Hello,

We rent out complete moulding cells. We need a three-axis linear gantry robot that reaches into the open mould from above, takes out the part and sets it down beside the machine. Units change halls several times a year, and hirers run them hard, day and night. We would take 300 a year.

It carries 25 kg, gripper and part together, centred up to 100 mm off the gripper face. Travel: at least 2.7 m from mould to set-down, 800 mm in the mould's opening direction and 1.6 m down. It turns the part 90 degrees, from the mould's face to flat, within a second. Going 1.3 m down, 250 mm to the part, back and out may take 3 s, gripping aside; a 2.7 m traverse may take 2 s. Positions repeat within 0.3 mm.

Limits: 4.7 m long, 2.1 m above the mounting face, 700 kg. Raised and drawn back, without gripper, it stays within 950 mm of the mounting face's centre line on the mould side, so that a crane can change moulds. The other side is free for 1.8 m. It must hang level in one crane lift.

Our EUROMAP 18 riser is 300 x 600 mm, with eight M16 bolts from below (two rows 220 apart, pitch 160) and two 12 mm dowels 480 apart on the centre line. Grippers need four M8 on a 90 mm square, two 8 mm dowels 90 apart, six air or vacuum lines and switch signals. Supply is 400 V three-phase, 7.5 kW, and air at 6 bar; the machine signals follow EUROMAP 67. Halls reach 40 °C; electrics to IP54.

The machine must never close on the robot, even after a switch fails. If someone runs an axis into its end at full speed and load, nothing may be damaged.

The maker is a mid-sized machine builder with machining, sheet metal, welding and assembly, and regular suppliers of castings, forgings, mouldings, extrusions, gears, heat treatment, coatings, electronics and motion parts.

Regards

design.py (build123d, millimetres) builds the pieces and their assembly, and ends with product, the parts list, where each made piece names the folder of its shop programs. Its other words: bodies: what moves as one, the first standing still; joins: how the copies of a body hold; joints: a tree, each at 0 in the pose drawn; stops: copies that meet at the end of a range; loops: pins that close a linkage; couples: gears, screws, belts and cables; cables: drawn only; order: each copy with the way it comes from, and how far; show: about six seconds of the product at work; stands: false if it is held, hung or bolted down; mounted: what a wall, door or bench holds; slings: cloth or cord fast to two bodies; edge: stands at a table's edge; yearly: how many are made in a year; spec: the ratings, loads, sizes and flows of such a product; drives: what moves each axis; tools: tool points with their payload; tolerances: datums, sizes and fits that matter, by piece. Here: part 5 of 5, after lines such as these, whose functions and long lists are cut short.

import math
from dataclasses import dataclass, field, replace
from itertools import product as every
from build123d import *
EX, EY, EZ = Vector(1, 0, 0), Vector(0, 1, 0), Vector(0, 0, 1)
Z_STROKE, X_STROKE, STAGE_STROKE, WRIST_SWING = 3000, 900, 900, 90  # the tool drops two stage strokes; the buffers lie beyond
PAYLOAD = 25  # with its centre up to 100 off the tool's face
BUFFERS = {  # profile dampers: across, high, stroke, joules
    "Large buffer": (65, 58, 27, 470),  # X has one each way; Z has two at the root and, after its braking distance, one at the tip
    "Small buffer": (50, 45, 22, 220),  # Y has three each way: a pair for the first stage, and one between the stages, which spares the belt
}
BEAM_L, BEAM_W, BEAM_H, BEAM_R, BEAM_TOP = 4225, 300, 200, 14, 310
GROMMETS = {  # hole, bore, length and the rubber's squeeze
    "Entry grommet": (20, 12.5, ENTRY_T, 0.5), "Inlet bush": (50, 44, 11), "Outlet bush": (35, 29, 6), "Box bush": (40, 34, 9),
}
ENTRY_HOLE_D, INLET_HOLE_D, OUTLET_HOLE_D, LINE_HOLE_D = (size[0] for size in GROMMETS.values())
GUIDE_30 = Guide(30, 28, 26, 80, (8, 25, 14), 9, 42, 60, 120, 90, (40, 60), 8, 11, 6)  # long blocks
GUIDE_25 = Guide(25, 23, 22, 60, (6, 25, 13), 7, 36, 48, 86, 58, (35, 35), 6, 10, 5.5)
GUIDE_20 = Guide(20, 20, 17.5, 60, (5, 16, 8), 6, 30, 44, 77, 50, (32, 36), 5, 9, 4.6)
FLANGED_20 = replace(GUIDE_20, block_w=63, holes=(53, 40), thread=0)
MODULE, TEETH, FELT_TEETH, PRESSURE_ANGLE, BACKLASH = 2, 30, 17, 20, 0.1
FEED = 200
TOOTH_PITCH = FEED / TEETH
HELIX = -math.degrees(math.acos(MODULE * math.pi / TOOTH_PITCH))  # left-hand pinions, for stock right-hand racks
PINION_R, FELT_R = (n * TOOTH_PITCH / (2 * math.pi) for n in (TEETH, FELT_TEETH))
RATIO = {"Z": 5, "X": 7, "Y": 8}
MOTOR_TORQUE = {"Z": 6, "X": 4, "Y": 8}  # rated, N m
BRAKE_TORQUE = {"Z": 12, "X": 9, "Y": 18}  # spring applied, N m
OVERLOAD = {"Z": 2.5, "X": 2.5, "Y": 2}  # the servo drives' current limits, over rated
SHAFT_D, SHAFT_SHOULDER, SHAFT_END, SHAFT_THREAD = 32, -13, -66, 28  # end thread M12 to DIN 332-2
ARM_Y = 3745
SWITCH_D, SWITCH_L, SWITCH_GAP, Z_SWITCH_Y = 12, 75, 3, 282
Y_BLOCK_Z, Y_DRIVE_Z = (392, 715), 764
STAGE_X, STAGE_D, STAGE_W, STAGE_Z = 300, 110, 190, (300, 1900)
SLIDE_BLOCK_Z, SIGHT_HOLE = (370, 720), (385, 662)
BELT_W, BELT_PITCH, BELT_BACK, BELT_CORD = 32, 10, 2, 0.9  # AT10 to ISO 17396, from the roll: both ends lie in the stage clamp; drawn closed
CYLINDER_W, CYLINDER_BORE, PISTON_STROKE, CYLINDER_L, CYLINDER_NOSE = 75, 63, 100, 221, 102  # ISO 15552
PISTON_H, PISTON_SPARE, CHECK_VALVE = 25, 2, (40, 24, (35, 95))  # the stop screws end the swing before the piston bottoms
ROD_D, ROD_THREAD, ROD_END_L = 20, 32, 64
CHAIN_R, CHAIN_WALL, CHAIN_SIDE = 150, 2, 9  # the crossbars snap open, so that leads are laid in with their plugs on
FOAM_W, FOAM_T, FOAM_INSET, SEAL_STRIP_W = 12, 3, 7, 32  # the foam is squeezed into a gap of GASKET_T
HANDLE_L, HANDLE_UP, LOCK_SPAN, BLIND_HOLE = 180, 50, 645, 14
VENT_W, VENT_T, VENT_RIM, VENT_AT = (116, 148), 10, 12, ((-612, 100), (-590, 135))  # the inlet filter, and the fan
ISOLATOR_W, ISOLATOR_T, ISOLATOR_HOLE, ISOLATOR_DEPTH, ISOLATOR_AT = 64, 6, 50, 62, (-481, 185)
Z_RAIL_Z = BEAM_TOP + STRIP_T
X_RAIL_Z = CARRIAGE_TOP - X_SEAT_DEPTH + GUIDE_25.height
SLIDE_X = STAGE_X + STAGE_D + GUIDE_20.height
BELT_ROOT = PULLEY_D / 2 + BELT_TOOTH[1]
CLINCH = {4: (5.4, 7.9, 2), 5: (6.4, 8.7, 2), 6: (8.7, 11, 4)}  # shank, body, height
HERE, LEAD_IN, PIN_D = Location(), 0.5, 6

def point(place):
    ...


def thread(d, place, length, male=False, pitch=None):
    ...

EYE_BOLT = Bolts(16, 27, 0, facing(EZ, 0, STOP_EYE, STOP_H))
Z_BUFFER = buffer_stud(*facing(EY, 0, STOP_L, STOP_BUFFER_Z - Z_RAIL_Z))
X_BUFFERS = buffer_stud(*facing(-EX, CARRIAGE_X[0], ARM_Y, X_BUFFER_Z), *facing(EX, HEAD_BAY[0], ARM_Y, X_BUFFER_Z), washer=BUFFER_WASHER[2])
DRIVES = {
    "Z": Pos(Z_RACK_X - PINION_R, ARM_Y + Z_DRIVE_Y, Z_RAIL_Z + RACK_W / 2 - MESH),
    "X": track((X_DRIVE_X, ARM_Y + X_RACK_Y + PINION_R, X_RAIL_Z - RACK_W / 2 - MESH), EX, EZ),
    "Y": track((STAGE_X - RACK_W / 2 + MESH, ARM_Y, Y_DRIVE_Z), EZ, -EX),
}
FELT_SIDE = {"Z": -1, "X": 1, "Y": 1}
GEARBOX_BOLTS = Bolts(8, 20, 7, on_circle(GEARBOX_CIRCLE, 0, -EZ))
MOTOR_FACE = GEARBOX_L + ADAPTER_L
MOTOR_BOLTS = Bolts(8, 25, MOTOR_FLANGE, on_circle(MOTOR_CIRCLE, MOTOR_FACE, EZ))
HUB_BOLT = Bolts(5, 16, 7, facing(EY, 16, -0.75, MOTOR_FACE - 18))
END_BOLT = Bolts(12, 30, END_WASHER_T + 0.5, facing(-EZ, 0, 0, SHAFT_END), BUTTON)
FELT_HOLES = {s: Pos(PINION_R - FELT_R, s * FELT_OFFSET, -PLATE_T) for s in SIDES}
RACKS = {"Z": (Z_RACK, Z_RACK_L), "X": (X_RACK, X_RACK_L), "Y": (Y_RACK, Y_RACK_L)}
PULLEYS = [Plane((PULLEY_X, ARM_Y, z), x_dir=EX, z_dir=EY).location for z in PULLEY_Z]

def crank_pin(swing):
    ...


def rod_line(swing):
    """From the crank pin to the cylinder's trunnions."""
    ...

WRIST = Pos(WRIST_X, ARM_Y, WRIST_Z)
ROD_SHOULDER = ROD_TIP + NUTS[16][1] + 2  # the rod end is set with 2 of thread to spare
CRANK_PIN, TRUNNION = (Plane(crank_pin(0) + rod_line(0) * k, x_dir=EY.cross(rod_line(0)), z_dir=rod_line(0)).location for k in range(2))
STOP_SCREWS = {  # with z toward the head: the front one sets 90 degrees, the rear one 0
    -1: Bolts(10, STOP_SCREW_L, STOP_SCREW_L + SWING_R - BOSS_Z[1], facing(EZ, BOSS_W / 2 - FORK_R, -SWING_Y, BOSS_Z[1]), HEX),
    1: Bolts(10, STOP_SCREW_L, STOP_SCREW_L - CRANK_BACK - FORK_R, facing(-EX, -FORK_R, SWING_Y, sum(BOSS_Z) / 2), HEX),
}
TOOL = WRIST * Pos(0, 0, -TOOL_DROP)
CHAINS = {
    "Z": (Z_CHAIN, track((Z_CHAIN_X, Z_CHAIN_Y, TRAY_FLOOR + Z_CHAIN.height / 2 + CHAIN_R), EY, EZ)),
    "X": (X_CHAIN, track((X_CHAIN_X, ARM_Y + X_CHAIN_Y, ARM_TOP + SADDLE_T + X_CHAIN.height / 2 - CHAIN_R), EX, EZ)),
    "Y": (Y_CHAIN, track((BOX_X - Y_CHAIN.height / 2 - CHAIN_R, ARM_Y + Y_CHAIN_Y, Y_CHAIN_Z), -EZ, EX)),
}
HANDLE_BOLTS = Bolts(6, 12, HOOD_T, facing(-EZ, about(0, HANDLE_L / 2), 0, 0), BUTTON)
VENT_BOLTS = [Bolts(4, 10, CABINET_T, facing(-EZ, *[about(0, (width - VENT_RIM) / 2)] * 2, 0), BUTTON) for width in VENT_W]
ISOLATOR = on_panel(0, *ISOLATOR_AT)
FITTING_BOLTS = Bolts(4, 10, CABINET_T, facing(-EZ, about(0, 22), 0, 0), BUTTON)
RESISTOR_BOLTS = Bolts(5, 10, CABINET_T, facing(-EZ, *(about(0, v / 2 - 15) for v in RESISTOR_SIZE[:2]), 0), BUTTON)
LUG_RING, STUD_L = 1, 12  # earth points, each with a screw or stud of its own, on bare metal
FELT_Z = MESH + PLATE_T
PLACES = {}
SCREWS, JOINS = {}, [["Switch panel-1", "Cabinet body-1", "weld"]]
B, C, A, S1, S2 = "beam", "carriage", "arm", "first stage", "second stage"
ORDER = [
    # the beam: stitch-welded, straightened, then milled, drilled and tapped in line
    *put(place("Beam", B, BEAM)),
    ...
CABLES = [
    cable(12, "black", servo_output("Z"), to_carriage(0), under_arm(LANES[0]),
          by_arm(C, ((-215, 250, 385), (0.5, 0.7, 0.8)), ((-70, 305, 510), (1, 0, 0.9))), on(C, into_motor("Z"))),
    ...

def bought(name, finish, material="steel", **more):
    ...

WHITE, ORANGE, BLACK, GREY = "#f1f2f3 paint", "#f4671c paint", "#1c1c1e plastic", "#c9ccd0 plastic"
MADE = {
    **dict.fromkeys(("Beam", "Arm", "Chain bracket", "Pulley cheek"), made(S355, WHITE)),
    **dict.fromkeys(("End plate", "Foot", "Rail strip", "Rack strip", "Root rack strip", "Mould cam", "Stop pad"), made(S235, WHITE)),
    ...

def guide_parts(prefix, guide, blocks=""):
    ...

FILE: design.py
def drive_parts(axis, kilowatts):
    gearbox = f"planetary gearbox size 120, {RATIO[axis]}:1, 3 arcmin"
    motor = f"servo motor 400 V {kilowatts} kW {MOTOR_TORQUE[axis]} Nm, multiturn safety encoder, 24 V brake {BRAKE_TORQUE[axis]} Nm"
    return {
        f"{axis} gearbox": bought(gearbox, "#2b2c2e paint", grams=3600, threads=GEARBOX_BOLTS.threads(16)),
        f"{axis} motor adapter": bought(gearbox, "aluminium", "aluminium", threads=MOTOR_BOLTS.threads(18)),
        f"{axis} output shaft": bought(gearbox, "steel", threads=END_BOLT.threads(SHAFT_THREAD)),
        f"{axis} input hub": bought(gearbox, "steel", threads=HUB_BOLT.threads(18)),
        f"{axis} output bearing": bought(gearbox, "steel"),
        f"{axis} motor": bought(motor, "#2b2c2e paint", "aluminium"),
        f"{axis} stator": bought(motor, "copper", "steel"),
        f"{axis} motor bearing": bought(motor, "steel"),
        f"{axis} encoder": bought(motor, "green plastic", "aluminium", grams=120),
        f"{axis} brake": bought(motor, "blackened steel", grams=1100),
        f"{axis} rotor": bought(motor, "steel"),
        f"{axis} rack": bought(f"helical rack module {MODULE}, right-hand {-HELIX:.1f} degrees, 24 x 24 x {RACKS[axis][1]}, C45 hardened and ground", "blackened steel"),
        f"{axis} servo drive": bought(f"servo drive 400 V {kilowatts} kW with DC link terminals, brake chopper, safe torque off and safely limited position", "#55585c plastic", "aluminium", grams=2600),
        f"{axis} chain": bought(f"energy chain {CHAINS[axis][0].width} x {CHAINS[axis][0].height}, radius {CHAIN_R}, snap-open, with end links and combs", BLACK, "PA6-GF30"),
    }


def male_thread(stud):
    return [thread(stud.d, HERE, -stud.length, male=True)]


def damper(size, stud, fixing="M12 screw"):
    d, height, stroke, joules = size
    return bought(f"profile damper {d} x {height}, stroke {stroke}, {joules} J, with {fixing}", "black rubber", "polyurethane", threads=male_thread(stud))


AIR_CYLINDER = f"pneumatic cylinder {CYLINDER_BORE} x {PISTON_STROKE}, 6 bar, trunnion mounted, cushioned, with piloted check valves and end switches"
FELT_SET = "felt lubricating pinion module 2, left-hand, with hollow axle"
MAIN_SWITCH = f"rotary isolator switch 400 V 32 A, lockable, with front plate {ISOLATOR_W}"
BOUGHT = {
    **{name: {"bought": f"{standard} M{d}x{length}"} for name, (standard, d, length) in SCREWS.items()},
    END_BOLT.name: bought("button head screw ISO 7380 M12x30, 10.9", "blackened steel", threads=male_thread(END_BOLT)),
    **guide_parts("Z", GUIDE_30, ", long blocks"), **guide_parts("X", GUIDE_25), **guide_parts("Y", GUIDE_20), **guide_parts("Stage", FLANGED_20, ", flanged blocks"),
    **drive_parts("Z", 2.4), **drive_parts("X", 1.8), **drive_parts("Y", 3),
    **{f"Nut M{d}": {"bought": f"ISO4032 M{d}"} for d in (5, 6, 10)},
    "Switch nut": {"bought": "ISO4035 M12x1"},
    "Rod nut": {"bought": "ISO4035 M16x1.5"},
    "Washer M8": {"bought": "ISO7089 M8"},
    "Earth stud": {"bought": f"STUD M5x{STUD_L}"},
    **{f"Dowel {size}": {"bought": f"ISO2338 {size}"} for size in ("6x20", "6x30")},
    "Head pin": {"bought": "ISO2338 8x24"},
    "Crank pin": {"bought": "ISO2338 16x80"},
    **{f"Clinch nut M{d}": {"bought": f"CLINCH M{d}"} for d in CLINCH},
    **{f"Standoff {size}": {"bought": f"STANDOFF {size}"} for size in ("M3x10", "M4x8", "M5x16")},
    "Lock washer": bought("large washer ISO 7093 M6", "zinc steel"),
    "Wide washer": bought("large washer ISO 7093 M10", "zinc steel"),
    "Bearing inner ring": {"bought": "BEARING 6004"},
    "Bearing outer ring": {"bought": "BEARING 6004"},
    "Shim": bought("support washer DIN 988 20 x 26 x 2", "steel"),
    "Bush": bought("plain bush 20 x 23 x 20", "bronze", "bronze"),
    "Key": bought("parallel key DIN 6885 A 10 x 8 x 40", "steel"),
    "Eye bolt": bought("eye bolt DIN 580 M16", "blackened steel", threads=male_thread(EYE_BOLT)),

    **{name: damper(size, Z_BUFFER) for name, size in BUFFERS.items()},
    "X buffer": damper(BUFFERS["Large buffer"], X_BUFFERS, "long M12 screw"),
    "Buffer washer": bought("thick washer DIN 1052 14 x 58 x 6", "zinc steel"),
    "Proximity switch": bought(
        "inductive safety switch M12 with self-test and two safe outputs, 24 V 1 W, range 4", "nickel", "brass", grams=45, threads=[thread(SWITCH_D, HERE, SWITCH_L - 8, male=True, pitch=1)]
    ),
    "Felt pinion": bought(FELT_SET, "#d9d4c5 felt", "felt"),
    "Felt axle": bought(FELT_SET, "steel", threads=[thread(8, HERE, 12, male=True)]),
    "Lubricator": bought("gas-driven lubricator 125 cm3 with distributor", "#8b8f94 plastic", "PA6", grams=450),
    "Belt": bought("steel-cord polyurethane toothed belt 32 AT10, from the roll", "#dfe3cf rubber", "TPU"),
    "Cylinder": bought(AIR_CYLINDER, "aluminium", "aluminium", grams=1700),
    "Piston": bought(AIR_CYLINDER, "steel", grams=700, threads=[thread(16, Pos(0, 0, ROD_SHOULDER), -ROD_THREAD, male=True, pitch=1.5)]),
    "Rod end": bought("rod end ISO 8139 M16x1.5", "zinc steel", threads=[thread(16, Pos(0, 0, ROD_END_L), -30, pitch=1.5)]),
    "Corrugated hose": bought("corrugated polyamide hose 44", "#d5d6d8 plastic", "PA6", flexible=True),
    "Hose outlet": bought("flanged elbow for corrugated hose 44", BLACK, "PA6"),
    "Media coupling": bought("media coupling, 8 air ports and signal socket, with hose fitting", BLACK, "PA6"),
    "Cable entry plate": bought("split cable entry frame IP54, six ways", "#2b2c2e plastic", "PA6"),
    "Entry grommet": bought(f"slit sealing grommet {ENTRY_HOLE_D} with cord grip, bored to suit its leads", "black rubber", "EPDM"),
    **{name: bought(f"snap-in cable bush {GROMMETS[name][0]}", BLACK, "PA6") for name in ("Inlet bush", "Outlet bush", "Box bush")},
    "Valve terminal": bought("valve terminal 24 V 10 W, 8 valves, with flow controls, bus node and separate valve supply", "#9fa3a8 plastic", "aluminium", grams=1100),
    "Ejector manifold": bought("vacuum ejector manifold 24 V 8 W, 8 circuits with switches and blow-off", "#9fa3a8 plastic", "aluminium", grams=1000),
    "Exit filter": bought(f"exit filter {VENT_W[0]} IP54", GREY, "ABS", threads=VENT_BOLTS[0].threads(VENT_T - 1)),
    "Filter fan": bought(f"filter fan {VENT_W[1]}, 24 V 12 W, 65 m3/h, IP54", GREY, "ABS", threads=VENT_BOLTS[1].threads(VENT_T - 1)),
    "Isolator": bought(MAIN_SWITCH, "#b3141c plastic", "PA6"),
    "Isolator knob": bought(MAIN_SWITCH, BLACK, "PA6"),
    "Mains plug": bought("mains inlet connector size 24B, 400 V 35 A, with cover", "#d8dadc paint", "aluminium", grams=380),
    "Machine plug": bought("connector size 24B, 64 contacts, with cover, for the lead to the machine's EUROMAP 67 socket", "#d8dadc paint", "aluminium", grams=380),
    "Air unit": bought("air filter regulator G3/8 with gauge and lockable shut-off", "#9fa3a8 plastic", "aluminium", grams=550, threads=FITTING_BOLTS.threads(10)),
    "Pendant socket": bought("pendant socket M23, 17 contacts", "nickel", "aluminium", threads=FITTING_BOLTS.threads(10)),
    "Handle": bought("bow handle 180 with brass inserts", BLACK, "PA6-GF30", threads=HANDLE_BOLTS.threads(14)),
    **dict.fromkeys(("Gasket", "Long gasket"), bought(f"self-adhesive soft foam strip {FOAM_W} x {FOAM_T}", "black rubber", "foam")),
    "Blind plug": bought(f"domed blind plug {BLIND_HOLE}", "black rubber", "EPDM"),
    "Top-hat rail": bought("top-hat rail 35 x 7.5", "zinc steel"),
    "Rail end clamp": bought("end clamp for top-hat rail", GREY, "PA6"),
    "Terminal row": bought("row of terminals 2.5 mm2", GREY, "PA6", grams=250),
    "Breaker": bought("circuit breaker 400 V 16 A, 3 poles", "#e8e8e4 plastic", "PA6", grams=350),
    "Supply breaker": bought("circuit breaker 400 V 6 A, 3 poles", "#e8e8e4 plastic", "PA6", grams=350),
    "Contactor": bought("contactor 400 V 32 A, coil 24 V", "#55585c plastic", "PA6", grams=480),
    "Power supply": bought("power supply 400 V to 24 V 10 A 240 W", "aluminium", "aluminium", grams=900),
    "Safety module": bought("programmable safety module 24 V 5 W, two channels, instant and delayed contacts", "#f2c200 plastic", "PA6", grams=350),
    "Controller": bought("motion controller 24 V 20 W with real-time bus and I/O", "#55585c plastic", "PA6", grams=900),
    "Mains filter": bought("mains filter 400 V 32 A", "zinc steel", grams=1300),
    "Braking resistor": bought(
        "braking resistor 47 ohm 800 W in a guard, with thermal switch", "zinc steel", grams=2600, threads=RESISTOR_BOLTS.threads(10)
    ),
    "Earth lug": bought("ring terminal M5", "tin", "copper"),
}


def joint(name, kind, parent, child, at, axis, **more):
    return {"name": name, "type": kind, "on": parent, "moves": child, "at": point(at), "axis": [round(v, 6) + 0 for v in axis], **more}


def gear_train(axis, k, body, sign):
    """The joints and couples from a motor to its rack; sign is +1 where the rack moves and the pinion stays."""
    frame, pinion, rotor, felt = DRIVES[axis], f"{axis} pinion", f"{axis} rotor", f"{axis} felt"
    hinges = ((pinion, Pos(0, 0, SHAFT_SHOULDER)), (rotor, Pos(0, 0, MOTOR_FACE)), (felt, FELT_HOLES[FELT_SIDE[axis]] * Pos(0, 0, FELT_Z)))
    return [joint(name, "hinge", body, name, frame * at, Plane(frame).z_dir) for name, at in hinges], [
        {"follows": pinion, "drive": axis, "ratio": sign * 360 / FEED, "between": [f"Pinion-{k}", f"{axis} rack-1"]},
        {"follows": felt, "drive": axis, "ratio": sign * 360 / (FELT_TEETH * TOOTH_PITCH), "between": [f"Felt pinion-{k}", f"{axis} rack-1"]},
        {"follows": rotor, "drive": pinion, "ratio": RATIO[axis], "between": [f"{axis} input hub-1", f"{axis} output shaft-1"], "unit": True},
    ]


def servo(axis, speed):
    rated = MOTOR_TORQUE[axis] * RATIO[axis] * 0.95 / (PINION_R / 1000)
    return {"joint": axis, "by": [f"{axis} motor-1", f"{axis} rotor-1"], "rated": round(rated), "peak": round(rated * OVERLOAD[axis]), "speed": speed, "brake": True}


TRAINS = [gear_train("Z", 1, C, -1), gear_train("X", 2, C, 1), gear_train("Y", 3, A, 1)]
WRIST_LEVER = (crank_pin(WRIST_SWING) - WRIST.position).cross(rod_line(WRIST_SWING).normalized()).length
WRIST_TORQUE = 0.6 * math.pi * CYLINDER_BORE**2 / 4 * WRIST_LEVER / 1000  # N m at 6 bar, swung up; lifting the payload at 10 m/s2 takes 89
BODIES = {B: []}
for piece, places in PLACES.items():
    for k, (body, _) in enumerate(places):
        BODIES.setdefault(body, []).append(f"{piece}-{k + 1}")

product = {
    "name": "Three-axis linear robot for injection moulding machines",
    "yearly": 300,
    "pieces": {**{name: {"folder": name.lower().replace(" ", "_"), **piece} for name, piece in MADE.items()}, **BOUGHT},
    "bodies": BODIES,
    "joins": JOINS,
    "joints": [
        joint("Z", "slide", B, C, Pos(0, ARM_Y, Z_RAIL_Z), EY, range=[-Z_STROKE, 0]),
        joint("X", "slide", C, A, Pos(0, ARM_Y, X_RAIL_Z), EX, range=[0, X_STROKE]),
        joint("Y", "slide", A, S1, Pos(STAGE_X, ARM_Y, sum(Y_BLOCK_Z) / 2), EZ, range=[-STAGE_STROKE, 0]),
        joint("telescope", "slide", S1, S2, Pos(SLIDE_X, ARM_Y, sum(SLIDE_BLOCK_Z) / 2), EZ, range=[-STAGE_STROKE, 0]),
        joint("C", "hinge", S2, "wrist", WRIST, EY, range=[0, WRIST_SWING]),
        joint("cylinder", "hinge", S2, "cylinder", TRUNNION, EY),
        joint("piston", "slide", "cylinder", "piston", TRUNNION, -Plane(TRUNNION).z_dir, range=[-PISTON_SPARE, PISTON_STROKE - PISTON_SPARE]),
        joint("isolator", "hinge", B, "isolator", ISOLATOR, EY, range=[0, 90], holds_by=["Isolator knob-1", "Isolator-1"]),
        *[joint(name, "hinge", S1, name, frame, EY) for name, frame in zip(("lower pulley", "upper pulley"), PULLEYS)],
        *[hinge for hinges, _ in TRAINS for hinge in hinges],
    ],
    "stops": [
        {"joint": "C", "at": WRIST_SWING, "between": ["Front swing arm-1", f"{STOP_SCREWS[-1].name}-1"]},
        {"joint": "C", "at": 0, "between": ["Rear swing arm-1", f"{STOP_SCREWS[1].name}-2"]},
    ],
    "loops": [{"between": ["piston", "wrist"], "at": point(CRANK_PIN), "axis": [0, 1, 0]}],
    "couples": [
        *[couple for _, couples in TRAINS for couple in couples],
        {"follows": "telescope", "drive": "Y", "ratio": 1, "between": ["Stage clamp-1", "Head clamp-1"], "belt": "Belt-1"},
        {"follows": "lower pulley", "drive": "Y", "ratio": -180 / (math.pi * (BELT_ROOT + BELT_CORD)), "between": ["Pulley-1", "Head clamp-1"], "belt": "Belt-1"},
        {"follows": "upper pulley", "drive": "lower pulley", "between": ["Pulley-2", "Pulley-1"], "belt": "Belt-1"},
    ],
    "drives": [
        servo("Z", 2500), servo("X", 2000), servo("Y", 1500),  # with full payload 5, 6 and, at the tool, 10 m/s2
        {"joint": "C", "by": ["Cylinder-1", "Piston-1"], "rated": round(0.85 * WRIST_TORQUE), "peak": round(WRIST_TORQUE), "speed": 150},
    ],
    "tools": [{"on": "Tool plate-1", "at": point(TOOL), "payload_kg": PAYLOAD}],
    "slings": [["Z chain-1", B, C], ["X chain-1", C, A], ["Y chain-1", A, S2]],
    "cables": CABLES,
    "order": ORDER,
    "show": [
        {"move": {"X": 750, "C": 90}, "seconds": 0.75},
        {"move": {"Y": -650}, "seconds": 0.75},
        {"move": {"X": 500}, "seconds": 0.45},
        {"move": {"X": 750}, "seconds": 0.45},
        {"move": {"Y": 0}, "seconds": 0.75},
        {"move": {"Z": -1500, "C": 0}, "seconds": 1.1},
        {"move": {"Y": -500}, "seconds": 0.65},
        {"move": {"Y": 0}, "seconds": 0.65},
        {"move": {"Z": 0, "X": 0}, "seconds": 1.1},
    ],
    "stands": False,
    "mounted": ["Foot-1"],
    "edge": [1, 0, BEAM_W / 2],  # the column hangs beside the platen, into the mould
    "tolerances": {
        **dict.fromkeys(("Y rail", "Stage rail"), {"general": "ISO 2768-fH"}),  # as ordered: first hole to last within 0.5
        "together": [["Second stage", "Wrist flange"]],  # screwed together on the bench for reaming, and marked as a pair
    },
    "spec": {"grams": 545000, "volts": 400, "watts": 7500, "ip": 54},
}
